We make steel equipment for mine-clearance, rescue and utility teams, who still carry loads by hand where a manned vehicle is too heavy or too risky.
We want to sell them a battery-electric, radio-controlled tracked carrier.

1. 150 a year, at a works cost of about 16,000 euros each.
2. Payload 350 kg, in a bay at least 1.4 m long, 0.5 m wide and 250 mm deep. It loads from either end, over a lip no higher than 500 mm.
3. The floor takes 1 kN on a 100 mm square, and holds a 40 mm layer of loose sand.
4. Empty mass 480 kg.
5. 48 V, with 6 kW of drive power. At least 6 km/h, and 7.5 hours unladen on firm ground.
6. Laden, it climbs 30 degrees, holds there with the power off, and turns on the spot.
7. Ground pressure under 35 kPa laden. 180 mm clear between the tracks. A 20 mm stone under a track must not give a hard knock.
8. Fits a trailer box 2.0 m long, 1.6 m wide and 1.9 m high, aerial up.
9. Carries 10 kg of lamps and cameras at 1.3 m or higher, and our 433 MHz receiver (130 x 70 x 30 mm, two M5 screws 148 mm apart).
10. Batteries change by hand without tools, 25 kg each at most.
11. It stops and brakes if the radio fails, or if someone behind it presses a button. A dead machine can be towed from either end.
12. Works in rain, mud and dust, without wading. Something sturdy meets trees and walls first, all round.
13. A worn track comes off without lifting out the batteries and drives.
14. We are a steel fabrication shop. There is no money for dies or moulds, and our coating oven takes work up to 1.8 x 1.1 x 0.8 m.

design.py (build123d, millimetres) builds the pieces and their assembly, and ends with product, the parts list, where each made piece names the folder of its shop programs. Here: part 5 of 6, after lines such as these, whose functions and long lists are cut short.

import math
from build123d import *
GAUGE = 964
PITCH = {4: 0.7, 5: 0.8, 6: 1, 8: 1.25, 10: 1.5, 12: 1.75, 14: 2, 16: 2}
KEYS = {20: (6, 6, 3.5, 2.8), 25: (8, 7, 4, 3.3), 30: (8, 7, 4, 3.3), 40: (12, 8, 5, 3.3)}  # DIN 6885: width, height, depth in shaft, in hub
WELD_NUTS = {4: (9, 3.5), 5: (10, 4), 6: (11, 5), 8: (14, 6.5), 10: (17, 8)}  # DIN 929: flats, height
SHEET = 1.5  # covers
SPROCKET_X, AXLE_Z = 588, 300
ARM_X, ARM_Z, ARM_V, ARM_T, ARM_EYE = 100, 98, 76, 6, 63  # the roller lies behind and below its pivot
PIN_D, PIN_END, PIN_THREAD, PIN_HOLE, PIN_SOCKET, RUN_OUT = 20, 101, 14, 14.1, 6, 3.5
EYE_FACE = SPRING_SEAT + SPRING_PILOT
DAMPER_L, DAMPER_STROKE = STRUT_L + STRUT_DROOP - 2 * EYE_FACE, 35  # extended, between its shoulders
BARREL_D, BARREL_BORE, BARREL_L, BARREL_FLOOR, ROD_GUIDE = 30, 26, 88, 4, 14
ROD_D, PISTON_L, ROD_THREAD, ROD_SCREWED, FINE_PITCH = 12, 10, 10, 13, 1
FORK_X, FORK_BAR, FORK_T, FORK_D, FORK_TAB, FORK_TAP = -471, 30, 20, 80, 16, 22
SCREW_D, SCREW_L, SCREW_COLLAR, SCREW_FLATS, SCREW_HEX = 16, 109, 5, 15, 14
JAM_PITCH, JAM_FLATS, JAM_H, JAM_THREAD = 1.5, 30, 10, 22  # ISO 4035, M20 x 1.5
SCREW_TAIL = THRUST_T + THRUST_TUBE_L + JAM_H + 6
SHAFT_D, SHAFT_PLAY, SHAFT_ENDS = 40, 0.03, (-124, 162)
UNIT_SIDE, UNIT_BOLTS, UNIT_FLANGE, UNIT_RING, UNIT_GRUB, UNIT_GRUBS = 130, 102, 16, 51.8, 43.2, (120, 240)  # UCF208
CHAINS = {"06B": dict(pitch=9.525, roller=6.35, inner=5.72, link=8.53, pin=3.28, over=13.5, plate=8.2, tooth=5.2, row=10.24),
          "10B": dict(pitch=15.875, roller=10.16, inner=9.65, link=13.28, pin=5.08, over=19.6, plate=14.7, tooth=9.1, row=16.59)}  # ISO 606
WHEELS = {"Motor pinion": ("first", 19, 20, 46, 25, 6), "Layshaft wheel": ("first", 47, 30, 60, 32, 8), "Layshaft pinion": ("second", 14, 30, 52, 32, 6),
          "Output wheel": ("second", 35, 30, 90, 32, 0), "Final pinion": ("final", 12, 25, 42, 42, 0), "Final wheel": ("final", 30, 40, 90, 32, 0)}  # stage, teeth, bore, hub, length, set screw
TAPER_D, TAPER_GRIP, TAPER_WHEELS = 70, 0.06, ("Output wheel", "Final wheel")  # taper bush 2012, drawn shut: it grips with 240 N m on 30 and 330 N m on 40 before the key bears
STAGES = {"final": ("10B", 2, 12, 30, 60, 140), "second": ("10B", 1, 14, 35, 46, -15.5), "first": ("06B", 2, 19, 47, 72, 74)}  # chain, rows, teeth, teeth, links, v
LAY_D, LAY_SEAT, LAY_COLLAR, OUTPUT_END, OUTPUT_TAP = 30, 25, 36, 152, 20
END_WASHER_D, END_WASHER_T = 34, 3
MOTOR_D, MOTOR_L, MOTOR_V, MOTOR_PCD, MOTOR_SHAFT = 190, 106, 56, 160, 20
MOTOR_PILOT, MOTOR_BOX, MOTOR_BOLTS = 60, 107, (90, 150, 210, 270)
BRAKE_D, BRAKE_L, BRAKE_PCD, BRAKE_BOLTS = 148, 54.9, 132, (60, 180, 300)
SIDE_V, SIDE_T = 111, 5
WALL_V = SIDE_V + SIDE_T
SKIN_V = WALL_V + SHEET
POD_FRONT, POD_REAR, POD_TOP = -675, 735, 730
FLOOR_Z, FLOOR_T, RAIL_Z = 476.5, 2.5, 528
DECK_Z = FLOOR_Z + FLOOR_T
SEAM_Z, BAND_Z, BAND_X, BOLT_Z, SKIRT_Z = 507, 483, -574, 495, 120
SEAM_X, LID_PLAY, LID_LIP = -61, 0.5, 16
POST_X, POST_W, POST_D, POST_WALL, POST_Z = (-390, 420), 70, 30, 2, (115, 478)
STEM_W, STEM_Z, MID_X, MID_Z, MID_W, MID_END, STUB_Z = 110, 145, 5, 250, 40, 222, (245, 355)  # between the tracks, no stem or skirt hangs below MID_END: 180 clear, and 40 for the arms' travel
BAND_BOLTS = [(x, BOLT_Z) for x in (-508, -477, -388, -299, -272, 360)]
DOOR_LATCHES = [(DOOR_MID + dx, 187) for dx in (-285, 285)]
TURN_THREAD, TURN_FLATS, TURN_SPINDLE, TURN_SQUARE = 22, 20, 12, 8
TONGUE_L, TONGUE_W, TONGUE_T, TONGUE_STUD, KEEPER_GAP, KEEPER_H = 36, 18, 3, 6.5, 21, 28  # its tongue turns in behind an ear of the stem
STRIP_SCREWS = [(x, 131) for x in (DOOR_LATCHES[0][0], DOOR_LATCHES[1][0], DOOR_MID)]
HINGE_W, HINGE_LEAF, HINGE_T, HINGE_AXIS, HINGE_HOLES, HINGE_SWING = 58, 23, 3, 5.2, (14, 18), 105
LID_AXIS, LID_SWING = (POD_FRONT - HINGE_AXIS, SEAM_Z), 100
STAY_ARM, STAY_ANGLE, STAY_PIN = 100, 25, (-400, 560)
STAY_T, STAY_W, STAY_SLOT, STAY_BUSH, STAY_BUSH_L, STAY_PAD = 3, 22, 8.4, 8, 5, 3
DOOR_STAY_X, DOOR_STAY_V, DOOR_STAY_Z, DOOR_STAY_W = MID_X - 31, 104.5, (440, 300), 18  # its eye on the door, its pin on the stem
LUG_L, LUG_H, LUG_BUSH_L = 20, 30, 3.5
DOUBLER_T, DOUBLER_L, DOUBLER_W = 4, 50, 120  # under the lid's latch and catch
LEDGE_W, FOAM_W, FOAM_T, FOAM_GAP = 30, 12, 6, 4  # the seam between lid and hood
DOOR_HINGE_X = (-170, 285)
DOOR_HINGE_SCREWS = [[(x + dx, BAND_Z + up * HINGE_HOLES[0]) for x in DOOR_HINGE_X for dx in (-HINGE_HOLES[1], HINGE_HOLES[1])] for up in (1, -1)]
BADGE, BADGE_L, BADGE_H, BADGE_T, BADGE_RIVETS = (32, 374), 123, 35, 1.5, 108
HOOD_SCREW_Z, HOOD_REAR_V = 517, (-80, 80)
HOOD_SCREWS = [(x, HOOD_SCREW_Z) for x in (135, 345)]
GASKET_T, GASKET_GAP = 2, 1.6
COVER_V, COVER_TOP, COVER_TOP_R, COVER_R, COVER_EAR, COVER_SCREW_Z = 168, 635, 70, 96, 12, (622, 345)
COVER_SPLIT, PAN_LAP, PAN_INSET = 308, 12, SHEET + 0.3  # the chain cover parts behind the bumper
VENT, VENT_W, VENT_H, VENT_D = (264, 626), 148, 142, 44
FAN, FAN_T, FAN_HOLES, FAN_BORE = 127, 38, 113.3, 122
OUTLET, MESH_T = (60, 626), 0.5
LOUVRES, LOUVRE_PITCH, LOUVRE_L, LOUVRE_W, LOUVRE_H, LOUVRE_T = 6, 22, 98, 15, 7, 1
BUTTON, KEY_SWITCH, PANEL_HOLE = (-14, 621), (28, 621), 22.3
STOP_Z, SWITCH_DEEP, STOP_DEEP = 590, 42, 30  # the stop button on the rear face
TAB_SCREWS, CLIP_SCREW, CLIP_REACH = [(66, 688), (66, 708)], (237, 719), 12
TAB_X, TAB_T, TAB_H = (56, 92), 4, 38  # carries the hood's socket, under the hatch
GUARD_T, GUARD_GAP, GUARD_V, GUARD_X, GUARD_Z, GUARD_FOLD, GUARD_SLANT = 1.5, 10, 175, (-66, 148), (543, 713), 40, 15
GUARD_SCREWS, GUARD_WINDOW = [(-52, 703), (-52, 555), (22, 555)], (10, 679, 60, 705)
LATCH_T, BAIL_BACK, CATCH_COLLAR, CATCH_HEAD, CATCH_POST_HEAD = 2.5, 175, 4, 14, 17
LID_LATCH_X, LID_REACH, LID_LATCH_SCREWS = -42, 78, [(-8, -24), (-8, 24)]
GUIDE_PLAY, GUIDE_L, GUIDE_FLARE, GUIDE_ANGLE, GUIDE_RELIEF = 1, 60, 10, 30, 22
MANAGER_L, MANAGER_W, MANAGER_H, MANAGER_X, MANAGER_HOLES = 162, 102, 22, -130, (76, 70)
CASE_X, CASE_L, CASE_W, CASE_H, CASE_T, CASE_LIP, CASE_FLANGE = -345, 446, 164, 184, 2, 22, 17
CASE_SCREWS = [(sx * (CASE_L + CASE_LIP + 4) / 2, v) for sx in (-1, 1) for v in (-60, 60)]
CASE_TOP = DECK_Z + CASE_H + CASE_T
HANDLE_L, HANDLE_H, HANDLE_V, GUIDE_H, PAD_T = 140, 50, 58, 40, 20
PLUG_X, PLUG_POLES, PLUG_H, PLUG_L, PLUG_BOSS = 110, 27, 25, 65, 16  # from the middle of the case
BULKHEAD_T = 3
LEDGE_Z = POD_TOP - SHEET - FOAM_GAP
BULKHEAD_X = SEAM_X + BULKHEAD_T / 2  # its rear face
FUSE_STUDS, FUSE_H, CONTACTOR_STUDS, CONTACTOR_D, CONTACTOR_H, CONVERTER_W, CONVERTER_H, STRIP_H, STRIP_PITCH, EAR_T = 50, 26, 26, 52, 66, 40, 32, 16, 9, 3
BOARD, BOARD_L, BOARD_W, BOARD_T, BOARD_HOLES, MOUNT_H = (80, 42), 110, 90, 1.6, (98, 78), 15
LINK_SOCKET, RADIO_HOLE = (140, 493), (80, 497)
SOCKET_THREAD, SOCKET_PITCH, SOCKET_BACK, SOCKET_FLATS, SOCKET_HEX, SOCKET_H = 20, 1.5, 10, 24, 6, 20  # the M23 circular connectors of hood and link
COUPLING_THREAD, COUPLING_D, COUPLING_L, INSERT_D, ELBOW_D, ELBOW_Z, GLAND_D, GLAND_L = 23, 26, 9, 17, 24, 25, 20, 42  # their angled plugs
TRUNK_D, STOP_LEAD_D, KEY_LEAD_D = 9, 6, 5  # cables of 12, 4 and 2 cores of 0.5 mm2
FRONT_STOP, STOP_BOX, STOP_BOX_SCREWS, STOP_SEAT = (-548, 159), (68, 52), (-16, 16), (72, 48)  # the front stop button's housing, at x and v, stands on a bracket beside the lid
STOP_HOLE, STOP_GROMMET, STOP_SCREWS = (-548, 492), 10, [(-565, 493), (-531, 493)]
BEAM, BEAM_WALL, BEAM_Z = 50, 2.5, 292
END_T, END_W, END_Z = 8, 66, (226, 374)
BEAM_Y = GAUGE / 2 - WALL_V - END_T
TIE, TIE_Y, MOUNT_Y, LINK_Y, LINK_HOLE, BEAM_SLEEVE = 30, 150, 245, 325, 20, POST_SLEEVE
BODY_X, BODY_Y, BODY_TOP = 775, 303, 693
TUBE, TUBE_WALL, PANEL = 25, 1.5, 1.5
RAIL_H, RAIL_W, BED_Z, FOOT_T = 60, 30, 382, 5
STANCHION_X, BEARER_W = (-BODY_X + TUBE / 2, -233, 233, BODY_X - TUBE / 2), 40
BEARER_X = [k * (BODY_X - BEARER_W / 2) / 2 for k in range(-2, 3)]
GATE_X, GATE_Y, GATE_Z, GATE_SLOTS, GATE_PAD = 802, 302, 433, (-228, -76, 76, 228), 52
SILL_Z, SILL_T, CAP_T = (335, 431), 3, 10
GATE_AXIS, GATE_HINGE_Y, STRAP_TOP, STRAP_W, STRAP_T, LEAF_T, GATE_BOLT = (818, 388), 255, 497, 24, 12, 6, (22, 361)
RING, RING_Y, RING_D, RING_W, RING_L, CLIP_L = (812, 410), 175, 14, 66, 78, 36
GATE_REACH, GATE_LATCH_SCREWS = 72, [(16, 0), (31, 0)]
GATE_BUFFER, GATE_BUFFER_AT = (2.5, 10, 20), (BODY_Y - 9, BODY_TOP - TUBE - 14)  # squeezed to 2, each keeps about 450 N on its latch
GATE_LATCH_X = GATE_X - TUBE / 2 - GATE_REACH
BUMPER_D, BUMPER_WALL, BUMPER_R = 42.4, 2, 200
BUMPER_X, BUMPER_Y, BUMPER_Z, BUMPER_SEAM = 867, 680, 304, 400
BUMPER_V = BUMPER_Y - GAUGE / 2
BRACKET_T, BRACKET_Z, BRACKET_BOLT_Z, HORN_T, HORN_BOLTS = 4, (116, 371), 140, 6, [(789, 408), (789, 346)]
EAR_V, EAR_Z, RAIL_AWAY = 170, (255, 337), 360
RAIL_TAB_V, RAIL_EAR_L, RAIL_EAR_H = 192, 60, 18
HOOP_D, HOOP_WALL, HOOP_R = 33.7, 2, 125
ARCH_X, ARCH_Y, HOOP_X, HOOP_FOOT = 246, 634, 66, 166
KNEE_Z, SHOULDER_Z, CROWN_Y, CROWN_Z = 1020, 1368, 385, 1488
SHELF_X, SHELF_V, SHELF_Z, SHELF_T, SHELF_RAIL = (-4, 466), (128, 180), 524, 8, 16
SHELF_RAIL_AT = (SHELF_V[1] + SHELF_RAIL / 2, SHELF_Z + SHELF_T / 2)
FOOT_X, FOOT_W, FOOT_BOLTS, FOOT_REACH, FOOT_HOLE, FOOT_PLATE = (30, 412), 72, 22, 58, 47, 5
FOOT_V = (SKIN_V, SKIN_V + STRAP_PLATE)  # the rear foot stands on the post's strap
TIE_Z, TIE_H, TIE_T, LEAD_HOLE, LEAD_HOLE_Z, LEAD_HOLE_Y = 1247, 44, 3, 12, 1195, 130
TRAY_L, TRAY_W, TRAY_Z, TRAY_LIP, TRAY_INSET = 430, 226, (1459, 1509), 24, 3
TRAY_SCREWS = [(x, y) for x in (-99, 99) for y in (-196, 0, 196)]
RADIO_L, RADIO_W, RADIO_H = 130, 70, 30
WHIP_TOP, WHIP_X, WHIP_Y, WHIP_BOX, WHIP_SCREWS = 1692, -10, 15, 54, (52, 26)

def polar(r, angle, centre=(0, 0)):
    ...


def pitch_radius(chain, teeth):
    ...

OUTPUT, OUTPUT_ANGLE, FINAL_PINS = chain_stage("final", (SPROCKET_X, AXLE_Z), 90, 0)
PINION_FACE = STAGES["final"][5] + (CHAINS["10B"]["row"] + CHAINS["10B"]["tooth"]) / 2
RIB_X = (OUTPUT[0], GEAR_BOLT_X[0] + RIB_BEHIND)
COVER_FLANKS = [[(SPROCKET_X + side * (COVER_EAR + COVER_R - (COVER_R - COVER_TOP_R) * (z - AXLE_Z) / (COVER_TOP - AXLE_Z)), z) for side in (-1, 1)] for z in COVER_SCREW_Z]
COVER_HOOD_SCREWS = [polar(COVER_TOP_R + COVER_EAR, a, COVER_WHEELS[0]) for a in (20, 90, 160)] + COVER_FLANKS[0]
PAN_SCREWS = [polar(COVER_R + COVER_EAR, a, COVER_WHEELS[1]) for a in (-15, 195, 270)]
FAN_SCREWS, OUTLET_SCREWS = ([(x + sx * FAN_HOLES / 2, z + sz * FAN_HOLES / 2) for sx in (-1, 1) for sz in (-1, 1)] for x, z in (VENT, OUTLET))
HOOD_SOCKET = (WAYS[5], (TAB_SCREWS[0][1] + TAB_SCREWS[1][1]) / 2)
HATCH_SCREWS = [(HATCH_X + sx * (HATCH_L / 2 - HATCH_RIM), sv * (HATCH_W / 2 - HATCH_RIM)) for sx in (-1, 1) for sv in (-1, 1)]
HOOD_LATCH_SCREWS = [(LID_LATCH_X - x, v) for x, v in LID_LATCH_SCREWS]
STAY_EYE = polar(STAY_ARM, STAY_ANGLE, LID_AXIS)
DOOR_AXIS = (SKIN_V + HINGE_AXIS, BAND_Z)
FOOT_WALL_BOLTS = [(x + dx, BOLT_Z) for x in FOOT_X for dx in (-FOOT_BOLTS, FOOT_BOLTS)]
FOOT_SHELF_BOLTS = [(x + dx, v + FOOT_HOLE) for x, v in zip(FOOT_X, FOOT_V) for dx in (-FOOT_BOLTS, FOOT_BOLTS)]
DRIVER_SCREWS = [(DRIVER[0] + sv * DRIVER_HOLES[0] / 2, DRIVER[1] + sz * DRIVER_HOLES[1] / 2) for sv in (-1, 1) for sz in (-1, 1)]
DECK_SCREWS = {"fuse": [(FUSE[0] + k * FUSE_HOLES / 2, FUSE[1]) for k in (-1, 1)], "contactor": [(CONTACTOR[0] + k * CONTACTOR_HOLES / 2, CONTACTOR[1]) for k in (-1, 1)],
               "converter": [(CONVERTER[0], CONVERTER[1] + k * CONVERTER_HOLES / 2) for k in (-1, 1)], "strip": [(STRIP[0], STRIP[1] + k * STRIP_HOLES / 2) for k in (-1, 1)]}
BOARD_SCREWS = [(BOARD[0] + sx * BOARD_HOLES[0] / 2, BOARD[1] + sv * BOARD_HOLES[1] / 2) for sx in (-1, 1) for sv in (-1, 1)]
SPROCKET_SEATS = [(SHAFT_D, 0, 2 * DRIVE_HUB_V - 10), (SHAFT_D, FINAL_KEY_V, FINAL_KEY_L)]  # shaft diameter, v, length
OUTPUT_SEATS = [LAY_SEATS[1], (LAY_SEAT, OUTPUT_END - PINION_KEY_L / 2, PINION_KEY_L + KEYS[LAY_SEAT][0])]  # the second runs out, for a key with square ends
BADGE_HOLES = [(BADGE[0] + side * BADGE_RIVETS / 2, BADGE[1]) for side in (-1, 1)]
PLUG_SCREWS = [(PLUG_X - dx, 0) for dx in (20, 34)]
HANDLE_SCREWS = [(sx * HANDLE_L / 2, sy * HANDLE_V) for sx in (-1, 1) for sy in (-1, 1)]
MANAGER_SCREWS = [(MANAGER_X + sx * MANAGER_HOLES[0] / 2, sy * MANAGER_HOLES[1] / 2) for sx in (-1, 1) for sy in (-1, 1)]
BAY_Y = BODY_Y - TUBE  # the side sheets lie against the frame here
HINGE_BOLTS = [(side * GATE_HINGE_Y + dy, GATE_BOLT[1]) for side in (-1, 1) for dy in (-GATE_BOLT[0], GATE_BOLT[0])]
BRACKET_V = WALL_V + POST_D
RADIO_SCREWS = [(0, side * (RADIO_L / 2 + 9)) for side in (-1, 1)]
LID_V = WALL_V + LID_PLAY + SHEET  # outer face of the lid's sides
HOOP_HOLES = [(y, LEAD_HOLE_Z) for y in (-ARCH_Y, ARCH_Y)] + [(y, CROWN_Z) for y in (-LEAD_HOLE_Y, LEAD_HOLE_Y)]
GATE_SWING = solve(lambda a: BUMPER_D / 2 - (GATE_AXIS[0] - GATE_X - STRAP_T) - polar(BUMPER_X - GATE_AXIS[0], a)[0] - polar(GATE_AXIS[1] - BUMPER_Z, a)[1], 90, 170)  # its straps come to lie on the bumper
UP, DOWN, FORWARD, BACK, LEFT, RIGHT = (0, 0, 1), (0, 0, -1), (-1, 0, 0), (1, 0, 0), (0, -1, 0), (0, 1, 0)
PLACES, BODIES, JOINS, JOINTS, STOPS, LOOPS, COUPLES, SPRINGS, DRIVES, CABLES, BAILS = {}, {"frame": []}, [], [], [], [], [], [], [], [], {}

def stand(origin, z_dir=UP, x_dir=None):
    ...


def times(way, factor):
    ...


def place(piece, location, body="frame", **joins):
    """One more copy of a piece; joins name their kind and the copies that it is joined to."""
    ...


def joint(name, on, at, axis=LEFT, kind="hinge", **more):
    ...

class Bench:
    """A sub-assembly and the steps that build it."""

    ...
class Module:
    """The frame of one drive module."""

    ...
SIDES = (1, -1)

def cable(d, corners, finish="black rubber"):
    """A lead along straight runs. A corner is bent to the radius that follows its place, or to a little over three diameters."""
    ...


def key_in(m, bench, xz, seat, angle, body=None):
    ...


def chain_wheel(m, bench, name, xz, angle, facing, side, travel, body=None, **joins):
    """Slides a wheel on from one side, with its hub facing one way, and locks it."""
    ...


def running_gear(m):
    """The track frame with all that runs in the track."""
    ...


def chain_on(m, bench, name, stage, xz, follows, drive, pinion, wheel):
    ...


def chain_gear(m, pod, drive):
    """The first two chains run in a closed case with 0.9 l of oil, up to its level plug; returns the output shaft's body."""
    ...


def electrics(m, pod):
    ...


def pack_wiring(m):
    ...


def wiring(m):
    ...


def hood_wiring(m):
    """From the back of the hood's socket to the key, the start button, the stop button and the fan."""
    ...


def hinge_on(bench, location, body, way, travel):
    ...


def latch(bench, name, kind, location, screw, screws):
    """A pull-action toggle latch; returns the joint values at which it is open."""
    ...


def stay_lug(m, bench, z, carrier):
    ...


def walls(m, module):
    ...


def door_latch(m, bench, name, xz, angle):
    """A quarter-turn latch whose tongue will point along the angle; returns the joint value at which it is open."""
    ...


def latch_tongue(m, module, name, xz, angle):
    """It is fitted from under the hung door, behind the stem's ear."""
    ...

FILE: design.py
def door(m, module, band):
    bench, stay = Bench(f"{m.name} door", f"{m.name} door"), f"{m.name} door stay"
    sheet = bench.put("Door", m.flat(SKIN_V - SHEET / 2))
    bench.nuts(5, sheet, m.seats(DOOR_HINGE_SCREWS[1], WALL_V), m.way(-1))
    stay_lug(m, bench, DOOR_STAY_Z[0], sheet)
    bench.put("Door strip", m.flat(WALL_V - SIDE_T / 2), m.way(-1), 20)
    bench.screw("Flange bolt M5x8", m.seats(STRIP_SCREWS[:2], SKIN_V), m.way(1))
    bench.screw("Black screw M5x8", m.seats(STRIP_SCREWS[2:], SKIN_V), m.way(1))
    bench.put("Nameplate", m.flat(SKIN_V + BADGE_T / 2), m.way(1), 10)
    bench.screw("Rivet", m.seats(BADGE_HOLES, SKIN_V + BADGE_T), m.way(1), 10)
    latches = [(f"{m.name} {end} door latch", xz, angle) for end, xz, angle in zip(("front", "rear"), DOOR_LATCHES, (180, 0))]
    for one in latches:
        m.frees_door |= door_latch(m, bench, *one)
    flaps = [hinge_on(bench, stand(m.at(x, SKIN_V, BAND_Z), DOWN, m.way(1)), bench.body, m.way(1), 20) for x in DOOR_HINGE_X]
    bench.screw("Black screw M5x10", m.seats(DOOR_HINGE_SCREWS[1], SKIN_V + HINGE_T), m.way(1))
    eye, pin = (lambda off, z=z: m.at(DOOR_STAY_X - off, DOOR_STAY_V, z) for z in DOOR_STAY_Z)
    bench.put("Lug bush", stand(eye(0), FORWARD), FORWARD, 20)
    bench.put("Door stay", stand(eye(LUG_BUSH_L / 2), m.way(-1), DOWN), FORWARD, 20, stay)
    bench.screw("Flange bolt M5x8", [eye(LUG_BUSH_L)], FORWARD)
    module.fit(bench, m.way(1), 60)
    module.screw("Black screw M5x10", m.seats(DOOR_HINGE_SCREWS[0], SKIN_V + HINGE_T), m.way(1))
    module.put("Lug bush", stand(pin(0), FORWARD), FORWARD, 20)  # with the door open
    module.screw("Flange bolt M5x8", [pin(LUG_BUSH_L)], FORWARD)
    for one in latches:
        latch_tongue(m, module, *one)
    STOPS.append({"joint": bench.body, "at": HINGE_SWING, "between": [flaps[0], band]})
    LOOPS.append({"between": [stay, "frame"], "type": "slot", "at": list(pin(LUG_BUSH_L / 2)), "axis": list(BACK), "along": list(DOWN)})

def front_stop(m, module):
    """Stands on the pod's rail beside the lid; lid, front wall and posts come off past it."""
    x, v = FRONT_STOP
    module.put("Stop grommet", m.axle(STOP_HOLE, SIDE_V), m.way(1), 20)
    module.put("Stop bracket", stand(m.at(x, SKIN_V, 0), UP, m.way(1)), m.way(1), 30)
    module.screw("Black screw M5x12", m.seats(STOP_SCREWS, SKIN_V + BRACKET_T), m.way(1))
    module.put("Stop housing", stand(m.at(x, v, SEAM_Z), UP, m.way(1)), UP, 60)
    module.screw("Button screw M5x10", [m.at(x + dx, v, SEAM_Z - BRACKET_T) for dx in STOP_BOX_SCREWS], DOWN)
    module.put("Stop button", stand(m.at(x, v, SEAM_Z + STOP_BOX[1]), UP, FORWARD), UP, 20)


def hood(m, module):
    bench = Bench(f"{m.name} hood")
    skin = bench.put("Hood skin", m.flat(0))
    bench.nuts(5, skin, [m.at(x, v, POD_TOP - SHEET) for x, v in HATCH_SCREWS], DOWN)
    pad = bench.put("Latch pad", Pos(m.at(HOOD_LATCH_SCREWS[0][0] + DOUBLER_L / 2 - 10, 0, POD_TOP - SHEET - DOUBLER_T)), DOWN, 20, weld=skin)
    bench.nuts(5, pad, [m.at(x, v, POD_TOP - SHEET - DOUBLER_T) for x, v in HOOD_LATCH_SCREWS], DOWN)
    outer = bench.put("Hood outer side", m.flat(SKIN_V - SHEET / 2), m.way(1), 20, weld=skin)
    bench.nuts(5, outer, m.seats(GUARD_SCREWS + COVER_HOOD_SCREWS, WALL_V), m.way(-1))
    bench.nuts(4, outer, m.seats(FAN_SCREWS, WALL_V), m.way(-1))
    bench.nuts(4, bench.put("Hood inner side", m.flat(SHEET / 2 - SKIN_V), m.way(-1), 20, weld=skin), m.seats(OUTLET_SCREWS, -WALL_V), m.way(1))
    bench.put("Outlet mesh", m.axle(OUTLET, -SKIN_V, -1), m.way(-1), 20)
    bench.put("Louvre plate", stand(m.at(OUTLET[0], -SKIN_V - MESH_T, OUTLET[1]), m.way(-1), (m.sign, 0, 0)), m.way(-1), 20)
    bench.screw("Button screw M4x6", m.seats(OUTLET_SCREWS, -SKIN_V - MESH_T - LOUVRE_T), m.way(-1))
    bench.put("Socket tab", stand(m.at(0, 0, HOOD_SOCKET[1]), (0, 0, m.sign), BACK), DOWN, 60)
    bench.screw("Flange bolt M5x8", m.seats(TAB_SCREWS, SKIN_V), m.way(1))
    bench.put("Link socket", stand(m.at(TAB_X[1], *HOOD_SOCKET), BACK, DOWN), BACK, 15)
    bench.put("Cable clip", m.axle(CLIP_SCREW, WALL_V, -1, -90), m.way(-1), 15)
    bench.screw("Flange bolt M5x10", m.seats([CLIP_SCREW], SKIN_V), m.way(1))
    bench.screw("Lock nut M5", m.seats([CLIP_SCREW], WALL_V - 1), m.way(-1), 15)
    for piece, at, way in (("Start button", m.at(BUTTON[0], SKIN_V, BUTTON[1]), m.way(1)), ("Key switch", m.at(KEY_SWITCH[0], SKIN_V, KEY_SWITCH[1]), m.way(1)), ("Stop button", m.at(POD_REAR, 0, STOP_Z), BACK)):
        bench.put(piece, stand(at, way, UP), way, 20)
        bench.put("Stop contacts" if way == BACK else "Contact block", stand(Vector(at) - Vector(way) * SHEET, times(way, -1), UP), times(way, -1), 20)
    bench.put("Seam foam", Pos(m.at(SEAM_X + 2 + FOAM_W / 2, 0, POD_TOP - SHEET)), DOWN, 30, glue=skin)
    module.fit(bench, UP, 260)  # wired on the bench; one plug, under the hatch, joins it to the pod
    module.step([place("Link plug", stand(m.at(TAB_X[1] + SOCKET_H, *HOOD_SOCKET), BACK, m.way(-1)))], UP, 0, path=[(COUPLING_L + 3, 0, 0), m.way(-15), (0, 0, 80)])
    module.put("Hatch gasket", m.flat(0, (0, POD_TOP)), UP, 20)
    module.put("Hatch", m.flat(0, (0, POD_TOP + GASKET_GAP)), UP, 20)
    module.screw("Button screw M5x10", [m.at(x, v, POD_TOP + GASKET_GAP + SHEET) for x, v in HATCH_SCREWS], UP)
    for side in SIDES:
        module.screw("Flange bolt M5x8", m.seats(HOOD_SCREWS, side * SKIN_V), m.way(side))
    module.screw("Flange bolt M5x8", [m.at(POD_REAR, v, HOOD_SCREW_Z) for v in HOOD_REAR_V], BACK)


def final_chain(m, module, drive, output):
    centre, seat = (SPROCKET_X, AXLE_Z), SKIN_V + GASKET_GAP
    module.put("V-ring", m.axle(centre, SKIN_V), m.way(1), 60, drive, press=m.unit_rings[0])  # stretched on
    key_in(m, module, centre, SPROCKET_SEATS[1], 0, drive)
    module.put("Pinion key", m.axle(OUTPUT, OUTPUT_SEATS[1][1], 1, OUTPUT_ANGLE) * Pos(LAY_SEAT / 2 - KEYS[LAY_SEAT][2], 0, 0), m.way(1), 50, output)
    wheel = chain_wheel(m, module, "Final wheel", centre, 0, 1, 1, 50, drive, clamp=m.shaft)
    pinion = chain_wheel(m, module, "Final pinion", OUTPUT, OUTPUT_ANGLE, -1, 1, 50, output)
    module.put("End washer", m.axle(OUTPUT, PINION_FACE), m.way(1), 10, output)
    module.screw("Flange bolt M8x20", m.seats([OUTPUT], PINION_FACE + END_WASHER_T), m.way(1), body=output)
    chain_on(m, module, "Final chain", "final", centre, output, drive, pinion, wheel)
    module.put("Cover gasket", m.flat(SKIN_V + GASKET_T / 2), m.way(1), 60)
    for half, face, screws, away in (("Pan", COVER_V - PAN_INSET, PAN_SCREWS, -120), ("Cover", COVER_V, COVER_HOOD_SCREWS + COVER_FLANKS[1], 430)):
        bench = Bench(f"{m.name} chain {half.lower()}")
        flange = bench.put(f"{half} flange", m.flat(seat + SHEET / 2))
        rim = bench.put(f"{half} rim", m.flat((seat + face) / 2), m.way(1), 20, weld=flange)
        bench.put(f"{half} face", m.flat(face - SHEET / 2), m.way(1), 20, weld=rim)
        module.fit(bench, UP if away > 0 else DOWN, abs(away))
        module.screw("Flange bolt M5x10", m.seats(screws, seat + SHEET), m.way(1), 55)


def battery(m, module, floor):
    bench, base = Bench(f"{m.name} battery"), Pos(m.at(CASE_X, 0, DECK_Z))
    tray = bench.put("Case tray", base, rests=floor)  # between its guides, and pressed down by the lid's pad
    for side in SIDES:
        bench.put("Case side", m.flat(side * (CASE_W - CASE_T) / 2, (CASE_X, DECK_Z)), m.way(side), 20, weld=tray)
    bench.put("Case key", base, BACK, 20, weld=tray)
    bench.put("Cell module", base * Pos(0, 0, CASE_T), UP, 190, glue=tray)
    top, on_cover = Bench(f"{m.name} battery cover"), lambda spots, dz: [(CASE_X + x, m.sign * GAUGE / 2 + y, CASE_TOP + dz) for x, y in spots]
    top.put("Case cover", Pos(m.at(CASE_X, 0, CASE_TOP)))
    top.put("Case handle", [Pos(m.at(CASE_X, side * HANDLE_V, CASE_TOP)) for side in SIDES], UP, 20)
    top.screw("Button screw M5x12", on_cover(HANDLE_SCREWS, -CASE_T), DOWN)
    top.put("Cell manager", Pos(m.at(CASE_X + MANAGER_X, 0, CASE_TOP - CASE_T)), DOWN, 40)
    top.screw("Button screw M5x10", on_cover(MANAGER_SCREWS, 0), UP)
    socket = place("Battery socket", Pos(m.at(CASE_X + PLUG_X, 0, CASE_TOP)))
    top.step([socket, place("Battery plug", PLACES["Battery socket"][-1], press=socket)], UP, 70)  # the plug stays on the pod's leads, and holds by its contact springs
    top.screw("Button screw M5x35", on_cover(PLUG_SCREWS, PLUG_H), UP)
    top.screw("Lock nut M5", on_cover(PLUG_SCREWS, -CASE_T), DOWN, 20)
    bench.fit(top, UP, 50)
    bench.screw("Button screw M5x12", on_cover(CASE_SCREWS, 0), UP)
    bench.screw("Lock nut M5", on_cover(CASE_SCREWS, -2 * CASE_T), DOWN, 20)
    module.fit(bench, UP, 280)


def lid(m, module):
    name, ceiling, stay_v = f"{m.name} lid", POD_TOP - SHEET, SIDE_V - STAY_BUSH_L + STAY_T / 2 + 0.25
    bench, pad_v = Bench(name, name), LID_V - SHEET - STAY_PAD
    skin = bench.put("Lid skin", m.flat(0))
    bench.nuts(5, skin, [m.at(POD_FRONT + SHEET, side * HINGE_HOLES[1], SEAM_Z + HINGE_HOLES[0]) for side in SIDES], BACK)
    pad = bench.put("Catch pad", Pos(m.at(LID_LATCH_X - LID_REACH, 0, ceiling - DOUBLER_T)), DOWN, 20, weld=skin)
    catch_screws = lambda z: [m.at(LID_LATCH_X - LID_REACH, v, z) for _, v in LID_LATCH_SCREWS]
    bench.nuts(5, pad, catch_screws(ceiling - DOUBLER_T), DOWN)
    for side in SIDES:
        sheet = bench.put("Lid side", m.flat(side * (LID_V - SHEET / 2)), DOWN, 230, weld=skin)
        bench.put("Lid strip", m.flat(side * (LID_V + SHEET / 2)), m.way(side), 20, weld=sheet)
        pad = bench.put("Stay pad", m.axle(STAY_EYE, side * pad_v, side), m.way(-side), 20, weld=sheet)
        bench.nuts(5, pad, m.seats([STAY_EYE], side * pad_v), m.way(-side))
    bench.put("Lid catch", Pos(m.at(LID_LATCH_X - LID_REACH, 0, POD_TOP)), UP, 20)
    bench.screw("Button screw M5x12", catch_screws(POD_TOP + LATCH_T), UP)
    bench.put("Lid pad", stand(m.at(CASE_X, 0, ceiling), DOWN, BACK), DOWN, 40, glue=skin)
    bench.put("Seam foam", Pos(m.at(SEAM_X - 2 - FOAM_W / 2, 0, ceiling)), DOWN, 30, glue=skin)
    along, stays = (Vector(STAY_PIN[0], 0, STAY_PIN[1]) - Vector(STAY_EYE[0], 0, STAY_EYE[1])).normalized(), []
    for side, kind in zip(SIDES, ("outer", "inner")):  # the inner stay is turned over, so that one hand lifts the only catch
        bush_v, inward = side * (pad_v - WELD_NUTS[5][1]), m.way(-side)
        bench.put("Stay bush", m.axle(STAY_EYE, bush_v, -side), inward, 20)
        location = stand(m.at(STAY_EYE[0], side * stay_v, STAY_EYE[1]), (-side * along.Z, 0, side * along.X), along)
        stays.append(bench.put("Lid stay", location, inward, 20, f"{m.name} {kind} stay"))
        bench.screw("Flange bolt M5x10", m.seats([STAY_EYE], bush_v - side * STAY_BUSH_L), inward)
    module.fit(bench, UP, 260)
    lifted = {copy: [0, 0, 260] for copy in BODIES[name]}  # the stays are pinned to the frame with the lid open
    for side in SIDES:
        pin = [place(piece, m.axle(STAY_PIN, side * v, -side)) for piece, v in (("Stay bush", SIDE_V), ("Flange bolt M5x10", SIDE_V - STAY_BUSH_L))]
        for copy in pin:
            module.step([copy], UP, 0, path=[m.way(-12 * side), (0, 0, 120)], aside=lifted)
        STOPS.append({"joint": name, "at": LID_SWING, "between": [stays[side < 0], pin[0]]})
    hinge_on(module, stand(m.at(POD_FRONT, 0, SEAM_Z), UP, FORWARD), name, FORWARD, 20)
    for up, body, screw in ((-1, "frame", "Black screw M5x12"), (1, name, "Black screw M5x10")):
        module.screw(screw, [m.at(POD_FRONT - HINGE_T, side * HINGE_HOLES[1], SEAM_Z + up * HINGE_HOLES[0]) for side in SIDES], FORWARD, body=body)
    unlatched = latch(module, name, "Lid", stand(m.at(LID_LATCH_X, 0, POD_TOP), UP, FORWARD), "Button screw M5x12", LID_LATCH_SCREWS)
    m.hinge("lid", "frame", LID_AXIS, range=[0, LID_SWING], after=unlatched, holds_by="hand")  # fully open, it rests in its stay's catch
    for side, kind in zip(SIDES, ("outer", "inner")):
        stay = joint(f"{m.name} {kind} stay", name, m.at(STAY_EYE[0], side * stay_v, STAY_EYE[1]), range=[-LID_SWING - 12, 0])
        LOOPS.append({"between": [stay, "frame"], "type": "slot", "at": list(m.at(STAY_PIN[0], side * stay_v, STAY_PIN[1])), "axis": list(LEFT), "along": list(along)})


def drive_module(m):
    module, drive = running_gear(m)
    pod = Bench(f"{m.name} pod")
    floor = pod.put(f"Pod floor {m.hand()}", m.flat(0))
    pod.nuts(5, floor, [m.at(x, v, FLOOR_Z) for pair in DECK_SCREWS.values() for x, v in pair], DOWN)
    pod.nuts(5, floor, [m.at(POD_REAR - SHEET - FLOOR_T, v, HOOD_SCREW_Z) for v in HOOD_REAR_V], FORWARD)
    if m.sign < 0:
        pod.nuts(4, floor, [m.at(x, v, FLOOR_Z) for x, v in BOARD_SCREWS], DOWN)
    frames = [pod.put(piece, m.flat(side * (WALL_V - SIDE_T / 2)), m.way(side), 30, weld=floor) for side, piece in zip(SIDES, ("Outer frame", "Inner frame"))]
    pod.nuts(8, frames[0], m.seats(BAND_BOLTS + FOOT_WALL_BOLTS, SIDE_V), m.way(-1))
    pod.put("Floor rib", [m.flat(0, (x, 0)) for x in RIB_X], DOWN, 80, weld=floor)
    pod.put("Hinge bar", m.flat(0, (POD_FRONT + FLOOR_T, 0)), UP, 60, weld=[floor] + frames)
    bulkhead = pod.put("Bulkhead", stand(m.at(SEAM_X, 0, 0), UP, (m.sign, 0, 0)), UP, 100, weld=[floor] + frames)
    pod.put("Seam ledge", Pos(m.at(SEAM_X, 0, LEDGE_Z)), UP, 20, weld=bulkhead)
    pod.nuts(5, bulkhead, [m.at(BULKHEAD_X - BULKHEAD_T, v, z) for v, z in DRIVER_SCREWS], FORWARD)
    for end, guide in zip(SIDES, ("Keyed guide", "Battery guide")):
        pod.put(guide, stand(m.at(CASE_X + end * (CASE_L / 2 + GUIDE_PLAY), 0, DECK_Z), UP, (end, 0, 0)), UP, 80, weld=floor)
    electrics(m, pod)
    output = chain_gear(m, pod, drive)
    pack_wiring(m)
    wiring(m)
    hood_wiring(m)
    module.fit(pod, UP, 340)
    module.screw("Flange bolt M12x20", m.seats([(MID_X, MID_Z)], -WALL_V), m.way(-1))
    door(m, module, walls(m, module))
    front_stop(m, module)
    hood(m, module)
    final_chain(m, module, drive, output)
    battery(m, module, floor)
    lid(m, module)
    return module


# ---------------------------------------------------------------- platform, body, bumper and arch

def platform():
    bench = Bench("vehicle")
    beams = [bench.put("Cross beam", stand((POST_X[0], 0, BEAM_Z), RIGHT, BACK))]
    ties = bench.put("Platform tie", [stand((sum(POST_X) / 2, side * TIE_Y, BEAM_Z), BACK, UP) for side in SIDES], BACK, 50, weld=beams)
    beams.append(bench.put("Cross beam", stand((POST_X[1], 0, BEAM_Z), RIGHT, FORWARD), BACK, 50, weld=ties))
    for side in SIDES:
        for x, beam in zip(POST_X, beams):
            bench.put("End plate", Pos(x, side * (BEAM_Y + END_T / 2), 0), (0, side, 0), 20, weld=beam)
            bench.put("Beam sleeve", Pos(x, side * MOUNT_Y, BEAM_Z - BEAM / 2), UP, 60, weld=beam)
    bench.put("Beam grommet", [stand((POST_X[1] - BEAM / 2 + BEAM_WALL, side * LINK_Y, BEAM_Z), FORWARD) for side in SIDES], FORWARD, 15)
    return bench


def gate(body, end):
    """Hangs a gate on one end of the body."""
    name, out, turn = ("front gate" if end < 0 else "rear gate"), (end, 0, 0), Rot(0, 0, 90 - 90 * end)
    bench, x, inner = Bench(name, name), GATE_X - TUBE / 2, GATE_Y - TUBE
    upright = lambda y, z0, z1: turn * stand((x, y, (z0 + z1) / 2), UP, BACK)
    top = bench.put("Gate top rail", turn * stand((x, 0, BODY_TOP - TUBE / 2), RIGHT, UP))
    bench.put("Catch post", [turn * Pos(x, side * (BODY_Y - TUBE / 2), BODY_TOP) for side in SIDES], UP, 40, weld=top)
    stiles = bench.put("Gate stile", [upright(side * (GATE_Y - TUBE / 2), GATE_Z, BODY_TOP - TUBE) for side in SIDES], DOWN, 30, weld=top)
    rib = bench.put("Gate rib", upright(0, GATE_Z + TUBE, BODY_TOP - TUBE), DOWN, 30, weld=top)
    low = bench.put("Gate low rail", turn * stand((x, 0, GATE_Z + TUBE / 2), RIGHT, UP), DOWN, 40, weld=stiles + [rib])
    pads = bench.put("Gate pad", [upright(side * (inner - TUBE), GATE_Z + TUBE, GATE_Z + TUBE + GATE_PAD) for side in SIDES], out, 40, weld=low)
    bench.put("Gate sheet", turn * Pos(GATE_X - TUBE - PANEL, 0, 0), times(out, -1), 20, weld=[top, low, rib] + stiles)
    for side, pad in zip(SIDES, pads):
        axis = turn * Pos(GATE_AXIS[0], side * GATE_HINGE_Y, GATE_AXIS[1])
        bench.step([place("Gate hinge leaf", axis), place("Gate hinge strap", axis, name, weld=[pad, low])], out, 40)
    body.fit(bench, UP, 0, path=[(end * 80, 0, 0), (0, 0, 100)])
    body.screw("Black bolt M8x16", [(end * (GATE_X + LEAF_T), y, z) for y, z in HINGE_BOLTS], out)
    return name


def cargo_body():
    bench, rail_y, frame_y = Bench("cargo body"), BODY_Y - RAIL_W / 2, BODY_Y - TUBE / 2
    along = lambda y, z: stand((0, y, z), BACK, UP)
    rails = [bench.put("Bottom rail", along(rail_y, BED_Z - RAIL_H / 2))]
    bearers = bench.put("Bearer", [stand((x, 0, BED_Z - TUBE / 2), RIGHT, BACK) for x in BEARER_X], LEFT, 30, weld=rails)
    rails.append(bench.put("Bottom rail", along(-rail_y, BED_Z - RAIL_H / 2), LEFT, 30, weld=bearers))
    floor, buffers = bench.put("Body floor", Pos(), UP, 30, weld=bearers), []
    for side, rail in zip(SIDES, rails):
        for x in POST_X:
            foot = Bench(f"body foot {x} {side}")
            foot.nuts(10, foot.put("Body foot", stand((x, 0, BEAM_Z + BEAM / 2), UP, (side, 0, 0)), weld=rail), [(x, side * MOUNT_Y, BEAM_Z + BEAM / 2 + FOOT_T)], UP)
            bench.fit(foot, DOWN, 30)
        posts = bench.put("Stanchion", [Pos(x, side * frame_y, (BED_Z + BODY_TOP - TUBE) / 2) for x in STANCHION_X], UP, 60, weld=rail)
        top = bench.put("Top rail", along(side * frame_y, BODY_TOP - TUBE / 2), UP, 30, weld=posts)
        for end in SIDES:
            for x, _ in GATE_LATCH_SCREWS:
                bench.step([place("Weld nut M5", stand((end * (GATE_LATCH_X + x), side * frame_y, BODY_TOP - TUBE_WALL), DOWN, BACK), weld=top)], UP, 0, path=[(0, 0, -2), (end * GATE_REACH, 0, 0)])
        buffers += [(end, side, post) for end, post in zip(SIDES, (posts[-1], posts[0]))]
        bench.put("Body side", Pos(0, side * (BAY_Y - PANEL / 2), 0), UP, 320, weld=posts + [top, floor])
    for end, bearer in zip(SIDES, (bearers[-1], bearers[0])):
        turn, out, piece = Rot(0, 0, 90 - 90 * end), (end, 0, 0), Bench(f"sill {end}")
        webs = bench.put("Sill web", [Pos(0, side * RING_Y, 0) * turn for side in SIDES], out, 30, weld=[floor, bearer])
        sill = piece.put("Sill", turn, weld=[floor] + webs)
        piece.nuts(8, sill, [(end * (GATE_X - SILL_T), y, z) for y, z in HINGE_BOLTS], times(out, -1))
        bench.fit(piece, out, 40)
        for side, rail in zip(SIDES, rails):
            bench.put("Sill cap", Pos(0, side * (BODY_Y - CAP_T / 2), 0) * turn, (0, side, 0), 20, weld=[sill, rail])
            name, at = f"{'front' if end < 0 else 'rear'} {'left' if side < 0 else 'right'} ring", (end * RING[0], side * RING_Y, RING[1])
            bench.step([place("Ring clip", Pos(at) * turn, weld=sill), place("Towing ring", Pos(at) * turn, name)], out, 50)
            joint(name, "frame", at, (0, -end, 0), slack=True)
    for end, side, post in buffers:
        bench.put("Gate buffer", stand((end * BODY_X, side * GATE_BUFFER_AT[0], GATE_BUFFER_AT[1]), UP, (end, 0, 0)), (end, 0, 0), 20, glue=post)
    return bench, [gate(bench, end) for end in (-1, 1)]


def bumper(vehicle, modules):
    for end, x in zip((-1, 1), POST_X):
        bench, turn = Bench(f"{'front' if end < 0 else 'rear'} bow"), Rot(0, 0, 90 - 90 * end)
        bow = bench.put("Bumper bow", turn * Pos(0, 0, BUMPER_Z))
        bench.put("Bumper horn", [Pos(0, side * (BODY_Y + HORN_T / 2), 0) * turn for side in SIDES], (-end, 0, 0), 40, weld=bow)
        for m in modules:
            bracket = bench.put(f"Bumper bracket {m.hand(-end)}", stand(m.at(x, BRACKET_V, 0), UP, m.way(1)), m.way(-1), 40, weld=bow)
            bench.nuts(8, bracket, [m.at(x - end * (POST_W / 2 - BRACKET_T), EAR_V, z) for z in EAR_Z], (end, 0, 0))
        vehicle.fit(bench, *((FORWARD, 560) if end < 0 else (UP, 680)))
        for m in modules:
            vehicle.screw("Flange bolt M12x55", m.seats([(x, z) for z in STUB_Z], BRACKET_V + BRACKET_T), m.way(1), 90)
            vehicle.screw("Flange bolt M10x16", [m.at(x, BRACKET_V + BRACKET_T, BRACKET_BOLT_Z)], m.way(1))
            vehicle.screw("Black bolt M10x16", [(end * hx, m.sign * (BODY_Y + HORN_T), hz) for hx, hz in HORN_BOLTS], m.way(1))
    crest = BUMPER_Z + math.sqrt(BUMPER_D ** 2 / 4 - (BUMPER_V - RAIL_TAB_V) ** 2)
    for m in modules:
        bench = Bench(f"{m.name} side rail", f"{m.name} side rail")
        rail = bench.put("Bumper rail", stand(m.at(0, BUMPER_V, BUMPER_Z), BACK))
        faces = [(x + toward * POST_W / 2, toward) for x, toward in zip(POST_X, SIDES)]
        for x, toward in faces:
            tab = bench.put("Rail tab", stand(m.at(x + toward * BRACKET_T / 2, 0, 0), UP, m.way(1)), m.way(-1), 40, weld=rail)
            bench.put("Rail ear", stand(m.at(x + toward * BRACKET_T, RAIL_TAB_V - BRACKET_T / 2, crest), UP, (toward, 0, 0)), UP, 80, weld=[rail, tab])
        vehicle.fit(bench, m.way(1), 80)
        unbolted = {}
        for (x, toward), end in zip(faces, ("front", "rear")):
            unbolted |= vehicle.service_screws("Flange bolt M8x16", [m.at(x + toward * BRACKET_T, EAR_V, z) for z in EAR_Z], (toward, 0, 0), f"{m.name} {end} rail bolt")
        joint(bench.body, "frame", m.at(0, BUMPER_V, BUMPER_Z), m.way(1), "slide", range=[0, RAIL_AWAY], after=unbolted, comes_out=True)  # unbolted and lifted away; nothing guides it
        joint(f"{m.name} door", "frame", m.at(0, *DOOR_AXIS), (m.sign, 0, 0), range=[0, HINGE_SWING], after=unbolted | {bench.body: RAIL_AWAY} | m.frees_door, holds_by="hand")  # shut, its latches hold it; open, its stay
        joint(f"{m.name} door stay", f"{m.name} door", m.at(DOOR_STAY_X - LUG_BUSH_L / 2, DOOR_STAY_V, DOOR_STAY_Z[0]), (m.sign, 0, 0), range=[-HINGE_SWING - 25, 0])


def arch(vehicle, modules):
    bench = Bench("arch")
    hoops = [bench.put("Hoop", Pos(ARCH_X, 0, 0))]
    ties = bench.put("Hoop tie", [Pos(ARCH_X, side * ARCH_Y, TIE_Z) for side in SIDES], BACK, 30, weld=hoops)
    hoops.append(bench.put("Hoop", Pos(ARCH_X, 0, 0) * Rot(0, 0, 180), BACK, 60, weld=ties))
    for m in modules:
        shelf = bench.put("Arch shelf", stand(m.at(0, 0, SHELF_Z + SHELF_T / 2), (0, 0, m.sign), BACK), DOWN, 30, weld=hoops)
        for hoop, way in zip(hoops, (BACK, FORWARD)):
            bench.put("Leg gusset", stand((ARCH_X, m.sign * ARCH_Y, 0), UP, way), way, 20, weld=[hoop, shelf])
        m.rail = bench.put("Shelf rail", stand(m.at(0, *SHELF_RAIL_AT), BACK), m.way(1), 20, weld=shelf)
    tray = Bench("tray")
    shell = tray.put("Tray shell", Pos(ARCH_X, 0, 0))
    tray.nuts(5, shell, [(ARCH_X + x, y, TRAY_Z[0] + SHEET) for x, y in TRAY_SCREWS], UP)
    bench.fit(tray, UP, 80)
    for side in SIDES:
        bench.step([place("Tray end", Pos(ARCH_X, side * (TRAY_L / 2 - TRAY_INSET), 0), weld=hoops + [shell])], UP, 0, path=[(0, side * 20, 0), (0, 0, -60)])
        for hoop, x in zip(hoops, (ARCH_X - HOOP_X, ARCH_X + HOOP_X)):
            for way in (UP, DOWN):
                bench.put("Hoop collar", stand((x, side * TRAY_L / 2, CROWN_Z), (0, side, 0), way), way, 30, weld=hoop)
    for m in modules:
        for x, way in zip(SHELF_X, (FORWARD, BACK)):
            bench.put("Rail plug", stand(m.at(x, *SHELF_RAIL_AT), way), way, 20, press=m.rail)
    for y, z in HOOP_HOLES[::2]:
        bench.put("Hoop grommet", stand((ARCH_X - HOOP_X + HOOP_D / 2 - 2 * HOOP_WALL, y, z), BACK), BACK, 12)
    bottom = Bench("radio")
    bottom.put("Tray bottom", Pos(ARCH_X, 0, TRAY_Z[0]))
    bottom.put("Radio", stand((ARCH_X, 0, TRAY_Z[0]), UP, RIGHT), UP, 20)
    bottom.screw("Button screw M5x12", [(ARCH_X + x, y, TRAY_Z[0] - SHEET) for x, y in RADIO_SCREWS], DOWN)
    bottom.screw("Lock nut M5", [(ARCH_X + x, y, TRAY_Z[0] + EAR_T) for x, y in RADIO_SCREWS], UP, 40)
    bench.fit(bottom, DOWN, 60)
    bench.screw("Flange bolt M5x8", [(ARCH_X + x, y, TRAY_Z[0] - SHEET) for x, y in TRAY_SCREWS], DOWN)
    bench.put("Whip mount", Pos(ARCH_X, -ARCH_Y - TIE_T / 2, TIE_Z), LEFT, 40)
    bench.screw("Black screw M5x10", [(ARCH_X + sx * WHIP_SCREWS[0] / 2, TIE_T / 2 - ARCH_Y, TIE_Z + sz * WHIP_SCREWS[1] / 2) for sx in SIDES for sz in SIDES], RIGHT)
    whip = (ARCH_X + WHIP_X, -ARCH_Y - TIE_T / 2 - WHIP_Y)
    bench.put("Whip", Pos(*whip, TIE_Z + WHIP_BOX / 2), UP, 20)

    for m in modules:
        for x, v, bolt in zip(FOOT_X, FOOT_V, ("Black bolt M8x20", "Black bolt M8x25")):
            foot, at = Bench(f"{m.name} arch foot {x}"), stand(m.at(x, v, 0), UP, m.way(1))
            foot.put("Foot gusset", at, m.way(1), 70, weld=foot.put("Arch foot", at))
            vehicle.fit(foot, m.way(1), 80)
            vehicle.screw(bolt, [m.at(x + side * FOOT_BOLTS, v + FOOT_PLATE, BOLT_Z) for side in SIDES], m.way(1))
    vehicle.fit(bench, UP, 260)
    for m in modules:
        vehicle.screw("Black bolt M8x16", [m.at(x, v, SHELF_Z - FOOT_PLATE) for x, v in FOOT_SHELF_BOLTS], DOWN)

    hoop_x, radio_z = ARCH_X - HOOP_X, TRAY_Z[0] + RADIO_H / 2  # both leads run inside the front hoop
    bends = lambda dx, dz: [(hoop_x + dx, -CROWN_Y, CROWN_Z + dz, HOOP_R), (hoop_x + dx, -ARCH_Y, SHOULDER_Z, HOOP_R)]
    tap = lambda x, dx, dz: [(x, -RADIO_L / 2, radio_z), (x, -RADIO_L / 2 - 10, radio_z), (x, 25 - LEAD_HOLE_Y, CROWN_Z + dz), (x, -LEAD_HOLE_Y, CROWN_Z + dz), (hoop_x + dx, -LEAD_HOLE_Y, CROWN_Z + dz)]
    cable(3, [*tap(ARCH_X - 20, 3, 2.7), *bends(3, 2.7), (hoop_x + 3, -ARCH_Y, LEAD_HOLE_Z), (hoop_x + 26, -ARCH_Y, LEAD_HOLE_Z), (*whip, LEAD_HOLE_Z), (*whip, TIE_Z - WHIP_BOX / 2)])
    near = modules[0]
    cable(5, [*tap(ARCH_X + 20, -6, -1.7), *bends(-6, -1.7), (hoop_x - 6, -ARCH_Y, KNEE_Z, HOOP_R), (RADIO_HOLE[0], -ARCH_Y, RADIO_HOLE[1]),
              *(near.at(RADIO_HOLE[0], v, RADIO_HOLE[1] + dz) for v, dz in ((SIDE_V - 6, 0), (SIDE_V - 16, 2), (BOARD[1] + BOARD_W / 2, 2)))])


def vent_and_guard(vehicle, m):
    face = m.axle(VENT, SKIN_V)
    upright = lambda v: stand(m.at(VENT[0], v, VENT[1]), m.way(1), (-m.sign, 0, 0))
    vehicle.put("Fan", face, m.way(1), 80)
    vehicle.put("Air filter", m.axle(VENT, SKIN_V + FAN_T), m.way(1), 50)
    vehicle.put("Vent box", face, m.way(1), 80)
    vehicle.put("Louvre plate", upright(SKIN_V + VENT_D), m.way(1), 40)
    vehicle.screw("Cap screw M4x50", m.seats(FAN_SCREWS, SKIN_V + VENT_D + LOUVRE_T), m.way(1))
    vehicle.put("Guard spacer", [m.axle(xz, SKIN_V) for xz in GUARD_SCREWS], m.way(1), 70)
    vehicle.put(f"Guard {m.hand()}", m.flat(0), m.way(1), 80)
    vehicle.screw("Button screw M5x20", m.seats(GUARD_SCREWS, SKIN_V + GUARD_GAP + GUARD_T), m.way(1))

def build_vehicle():
    modules, vehicle = [Module(-1), Module(1)], platform()
    for m in modules:
        vehicle.fit(drive_module(m), m.way(1), 100)
        vehicle.screw("Flange bolt M12x30", m.seats([(x, z) for x in POST_X for z in STUB_Z], -WALL_V - END_T), m.way(-1))
        vehicle.put("Link plug", m.axle(LINK_SOCKET, -WALL_V - SOCKET_H, -1, -90), m.way(-1), 20)
    plug_y = GAUGE / 2 - WALL_V - SOCKET_H - ELBOW_Z
    beam_x = POST_X[1] + (BEAM_SLEEVE + BEAM - 2 * BEAM_WALL) / 4  # the link cable is drawn through the rear beam, behind its sleeves, before its second plug is wired
    half = [(LINK_SOCKET[0], plug_y, LINK_SOCKET[1] - GLAND_L), (LINK_SOCKET[0], plug_y, BED_Z + 20), (beam_x - 90, plug_y, BED_Z + 20), (beam_x - 90, LINK_Y, BEAM_Z), (beam_x, LINK_Y, BEAM_Z)]
    cable(TRUNK_D, half + [(x, -y, z) for x, y, z in half[::-1]])
    body, gates = cargo_body()
    vehicle.fit(body, UP, 480)
    vehicle.screw("Flange bolt M10x65", [(x, side * MOUNT_Y, BEAM_Z - BEAM / 2) for x in POST_X for side in SIDES], DOWN)
    bumper(vehicle, modules)
    for end, name in zip((-1, 1), gates):
        unlatched = {}
        for m in modules:
            unlatched |= latch(vehicle, f"{name} {m.name}", "Gate", stand((end * GATE_LATCH_X, m.sign * (BODY_Y - TUBE / 2), BODY_TOP), UP, (end, 0, 0)), "Black screw M5x10", GATE_LATCH_SCREWS)
        joint(name, "frame", (end * GATE_AXIS[0], 0, GATE_AXIS[1]), (0, end, 0), range=[0, GATE_SWING], after=unlatched, holds_by="hand")
    arch(vehicle, modules)
    for m in modules:
        vent_and_guard(vehicle, m)
    return vehicle.steps


ORDER = build_vehicle()


# ---------------------------------------------------------------- what the pieces are

S235, S355, C45, ALLOY, DC01, ALUMINIUM = "mild steel S235", "structural steel S355", "steel C45", "alloy steel 42CrMo4", "steel DC01", "aluminium 5052-H32"
OLIVE, BLACK, GRAPHITE, GREY, ZINC, OILED = "#424d30 paint", "#232428 paint", "#383b42 paint", "#7d8484 paint", "zinc steel", "blackened steel"

MADE = [
    (S355, BLACK, "Frame plate, Thrust plate, Portal web, Tail tie, Arm plate, Fork cheek, Fork yoke, Cup cap, Pivot boss, Stub, Roller hub, Roller disc, Roller rim, Idler disc, Idler rim, "
                  "Outer frame, Front stem, Rear stem, Front strap, Rear strap, Stay lug, Inner frame, Floor rib, Hinge bar, Cross beam, Body foot, Body floor, Sill, Sill web, Catch post"),
    (S235, BLACK, "Frame tube, Thrust tube, Spacer, Arm sleeve, Spring cup, Gear plate left, Gear plate right, Gear cover left, Gear cover right, Gear drum, Motor plate, Gear rim, Gear flange, "
                  "Pod floor left, Pod floor right, Bulkhead, Seam ledge, Battery guide, Keyed guide, Nose cheek, Post, Post sleeve, Door strip, Beam sleeve, Platform tie, End plate, "
                  "Bottom rail, Top rail, Stanchion, Bearer, Body side, Sill cap, Gate top rail, Gate low rail, Gate stile, Gate rib, Gate pad, Gate sheet"),
    (S235, GRAPHITE, "Bumper bow, Bumper rail, Bumper horn, Bumper bracket left, Bumper bracket right, Rail tab, Rail ear, Hoop, Hoop tie, Arch shelf, Shelf rail, Arch foot, Foot gusset, Leg gusset, Hoop collar, Tray end, Stop bracket"),
    (S355, OLIVE, "Front wall left, Front wall right, Inner wall, Rear wall, Band, Door, Lid skin, Lid side, Lid strip, Hood skin, Hood outer side, Hood inner side, Hatch, Cover face, Pan face"),
    (S235, OLIVE, "Cover rim, Cover flange, Pan rim, Pan flange, Stay pad, Catch pad, Latch pad, Vent box, Guard left, Guard right"),
    (S235, GREY, "Tray shell, Tray bottom"),
    (DC01, OLIVE, "Louvre plate"),
    (S235, ZINC, "Axle collar, Lid stay, Door stay, Socket tab"),
    (S355, ZINC, "Fork bar, End washer"),
    (C45, ZINC, "Absorber eye, Carrier roller, Tension screw, Roller axle"),
    (C45, OILED, "Drive sprocket, Sprocket hub"),
    (ALLOY, ZINC, "Arm pin, Frame pin"),
    (ALLOY, "bright steel", "Sprocket shaft, Layshaft, Output shaft, Seal sleeve"),
    ("spring steel", BLACK, "Absorber spring, End spring, Idler spring"),
    ("aluminium 6061-T6", "aluminium", "Bearing housing"),
    (ALUMINIUM, "aluminium", "Case tray, Case side, Case key, Case cover, Nameplate"),
    ("foam", "black foam", "Lid pad, Seam foam"),
    ("rubber EPDM", "black rubber", "Hatch gasket, Cover gasket, Gate buffer, Recoil pad"),
    ("card", "#6b7f5a plastic", "Gear gasket, Housing gasket"),
    ("FR4", "green plastic", "Control board"),
]
PIECES = {name: {"folder": name.lower().replace(" ", "_"), "material": material, "finish": finish} for material, finish, names in MADE for name in names.split(", ")}


def thread(d, start, end, male=False, pitch=None):
    return {"male": male, "d": d, "pitch": pitch or PITCH[d], "from": list(start), "to": list(end)}


def bought(names, what, material, finish, grams, *threads, **more):
    for name in names.split(", "):
        PIECES[name] = {"bought": what, "material": material, "finish": finish, "grams": grams, **({"threads": list(threads)} if threads else {}), **more}


PIECES["Tension screw"]["threads"] = [thread(SCREW_D, (0, 0, SCREW_COLLAR + RUN_OUT), (0, 0, SCREW_L), True), thread(PIN_D, (0, 0, JAM_THREAD - SCREW_TAIL), (0, 0, -SCREW_TAIL), True, JAM_PITCH)]
PIECES["Absorber eye"]["threads"] = [thread(ROD_THREAD, (0, 0, EYE_FACE), (0, 0, EYE_FACE - ROD_SCREWED - 2), pitch=FINE_PITCH)]
for name in ("Arm pin", "Roller axle"):
    PIECES[name]["threads"] = [thread(PIN_THREAD, (0, 0, side * (ARM_V + RUN_OUT)), (0, 0, side * PIN_END), True) for side in SIDES]
PIECES["Fork bar"]["threads"] = [thread(SCREW_D, (-FORK_T / 2, 0, 0), (FORK_T / 2, 0, 0))]

# Flange bolts lock by their serrations and nuts by their inserts; all other screws go in with medium threadlocker.
STANDARDS = {"Button screw": "ISO7380", "Black screw": "ISO7380", "Cap screw": "ISO4762", "Hex bolt": "ISO4017", "Set screw": "ISO4026", "Lock nut": "ISO7040", "Thin nut": "ISO4035"}
for name in PLACES:
    kind, _, size = name.rpartition(" ")
    if kind in STANDARDS:
        PIECES[name] = {"bought": f"{STANDARDS[kind]} {size}", "finish": OILED if kind in ("Black screw", "Set screw") else ZINC}
    elif kind in ("Flange bolt", "Black bolt"):
        d, length = map(int, size[1:].split("x"))
        coat, finish = ("zinc plated", ZINC) if kind == "Flange bolt" else ("black zinc", OILED)
        bought(name, f"serrated hex flange bolt M{d} x {length}, class 8.8, {coat}, DIN 6921", "steel 8.8", finish, round(0.006 * d * d * (length + 3 * d), 1), thread(d, (0, 0, 0), (0, 0, -length), True))
    elif kind == "Weld nut":
        d = int(size[1:])
        bought(name, f"hexagon weld nut {size}, DIN 929", S235, OILED, round(0.005 * WELD_NUTS[d][0] ** 2 * WELD_NUTS[d][1], 1), thread(d, (0, 0, -0.6), (0, 0, WELD_NUTS[d][1])))
    elif kind == "Parallel key":
        bought(name, f"parallel key DIN 6885 A {size.replace('x', ' x ')}", C45, "bright steel", round(0.0075 * math.prod(map(int, size.split("x")))))
    elif kind.startswith("Bearing 6"):
        PIECES[name] = {"bought": f"BEARING {kind.split()[1]}"}
PIECES["Jam nut"], PIECES["Rivet"] = {"bought": "ISO4035 M20x1.5", "finish": ZINC}, {"bought": "RIVET 3x3", "finish": "aluminium"}
PIECES["Dowel"] = {"bought": "ISO2338 6x10"}
for name, (stage, teeth, bore, hub, length, screw) in WHEELS.items():
    chain, rows = STAGES[stage][:2]
    grams = 0.0058 * (rows * CHAINS[chain]["tooth"] * (2 * pitch_radius(chain, teeth)) ** 2 + (length - rows * CHAINS[chain]["tooth"]) * hub ** 2 - length * bore ** 2)
    tapped = [thread(screw, (hub / 2, 0, length / 2), (bore / 2 + KEYS[bore][3], 0, length / 2))] if screw else []
    bought(name, f"sprocket {chain}-{rows}, {teeth} teeth, induction hardened, {'with clamping taper bush 2012, ' * (name in TAPER_WHEELS)}bore {bore}, keyway {KEYS[bore][0]}", C45, OILED, round(grams, -1), *tapped)
for stage, kg_per_m in (("final", 1.85), ("second", 0.95), ("first", 0.78)):
    chain, rows, _, _, links, _ = STAGES[stage]
    bought(f"{stage.capitalize()} chain", f"roller chain {chain}-{rows}, {links} links, ISO 606", "hardened steel", OILED, round(links * CHAINS[chain]["pitch"] * kg_per_m))

bought("Low cap screw M12x20", "low head socket cap screw M12 x 20, class 8.8, zinc plated, DIN 7984", "steel 8.8", ZINC, 28, thread(12, (0, 0, 0), (0, 0, -20), True))
TURN_NAME = "quarter-turn latch with wing handle and escutcheon, short housing M22 x 1.5, square 8, sprung detents and stops at 0 and 90 degrees"
bought("Door latch body", TURN_NAME, "zinc alloy", BLACK, 70, thread(TURN_THREAD, (0, 0, -1), (0, 0, 0.5 - SHEET - SIDE_T), True, 1.5))
bought("Door latch wing", TURN_NAME, "zinc alloy", "chrome", 65, thread(6, (0, 0, 0.3 - SHEET - SIDE_T - TONGUE_T), (0, 0, -SHEET - SIDE_T - TONGUE_STUD), True))
bought("Door latch nut", "flat housing nut M22 x 1.5, 27 across flats", "steel", ZINC, 8, thread(TURN_THREAD, (0, 0, 0), (0, 0, 4), pitch=1.5))
bought("Door latch tongue", "flat tongue 36 for a quarter-turn latch, square 8", "steel", ZINC, 16)
bought("Circlip", "shaft circlip DIN 471 20 x 1.2, groove 19 x 1.3", "spring steel", OILED, 1.3, flexible=True)
bought("Pivot bush", "flanged solid polymer bush 20 x 23 x 21.5, flange 30, dry running in dirt, 80 MPa", "PA6-GF30", "grey plastic", 4)
bought("Eye bush", "solid polymer bush 20 x 23 x 25, dry running in dirt, 80 MPa", "PA6-GF30", "grey plastic", 4)
DAMPER_NAME = f"sealed gas-pressure oil damper {BARREL_D} x {DAMPER_L}, stroke {DAMPER_STROKE}, rod {ROD_D}, M10 x 1 studs, 9 ml of nitrogen behind a floating piston, rebound buffer, 2 N s/mm in bump and 5 in rebound"
DAMPER_STUD = thread(ROD_THREAD, (0, 0, 0), (0, 0, -ROD_SCREWED), True, FINE_PITCH)
bought("Damper tube", DAMPER_NAME, "steel", BLACK, 210, DAMPER_STUD)
bought("Damper rod", DAMPER_NAME, "steel", "chrome", 90, DAMPER_STUD)
bought("Bump stop", "polyurethane ring buffer 28 x 12 x 13.5, 90 Shore A", "rubber", "yellow rubber", 8)
bought("Pinion key", "parallel key DIN 6885 B 8 x 7 x 40", C45, "bright steel", 18)
bought("Oil plug", "collared blanking plug M10 x 1 with a captive NBR seal, DIN 3852 form E", "steel", ZINC, 8, thread(10, (0, 0, 0), (0, 0, -8), True, FINE_PITCH))
bought("Breather", "breather plug M10 x 1 with a sintered filter", "brass", "brass", 9, thread(10, (0, 0, 0), (0, 0, -5), True, FINE_PITCH))
bought("End cap", "sealing end cap 42 x 7, NBR on steel", "rubber NBR", "black rubber", 12)
bought("V-ring", "axial lip seal, V-ring 50 A for shafts of 48 to 53, NBR", "rubber NBR", "black rubber", 5)
bought("Shaft seal", "radial shaft seal 32 x 42 x 7, NBR", "rubber NBR", "black rubber", 9)
bought("Bearing unit housing", "flanged bearing unit UCF208, shaft 40, bolts 102 apart", "cast iron", "green paint", 1620)
bought("Bearing unit ring", "flanged bearing unit UCF208, shaft 40, bolts 102 apart", "bearing steel 100Cr6", "bright steel", 280,
       *[thread(8, (*polar(UNIT_RING / 2, a), UNIT_GRUB), (*polar(SHAFT_D / 2, a), UNIT_GRUB)) for a in UNIT_GRUBS])
bought("Track", "rubber track 180 x 72 x 44 with steel cores and cords, low bar tread", "rubber", "#55534f rubber", 30000)
MOTOR_NAME = "brushless DC motor 48 V 3 kW, 2800 rpm, 30 N m peak, Hall sensors and thermistor, oil-tight face with O-ring and shaft seal, rear shaft and cast-iron face for a brake"
BRAKE_NAME = "spring-applied brake 32 N m, 24 V 40 W, bore 20, 148 x 54.9, with a latching hand release and its switch"
bought("Motor stator", MOTOR_NAME, "aluminium, iron and copper", "black paint", 6300, *[thread(8, (*polar(MOTOR_PCD / 2, a), 0), (*polar(MOTOR_PCD / 2, a), -16)) for a in MOTOR_BOLTS],
       *[thread(6, (*polar(BRAKE_PCD / 2, a), -MOTOR_L), (*polar(BRAKE_PCD / 2, a), 14.5 - MOTOR_L)) for a in BRAKE_BOLTS])
bought("Motor rotor", MOTOR_NAME, "steel and magnets", "bright steel", 2700)
bought("Brake body", BRAKE_NAME, S235, ZINC, 3785)
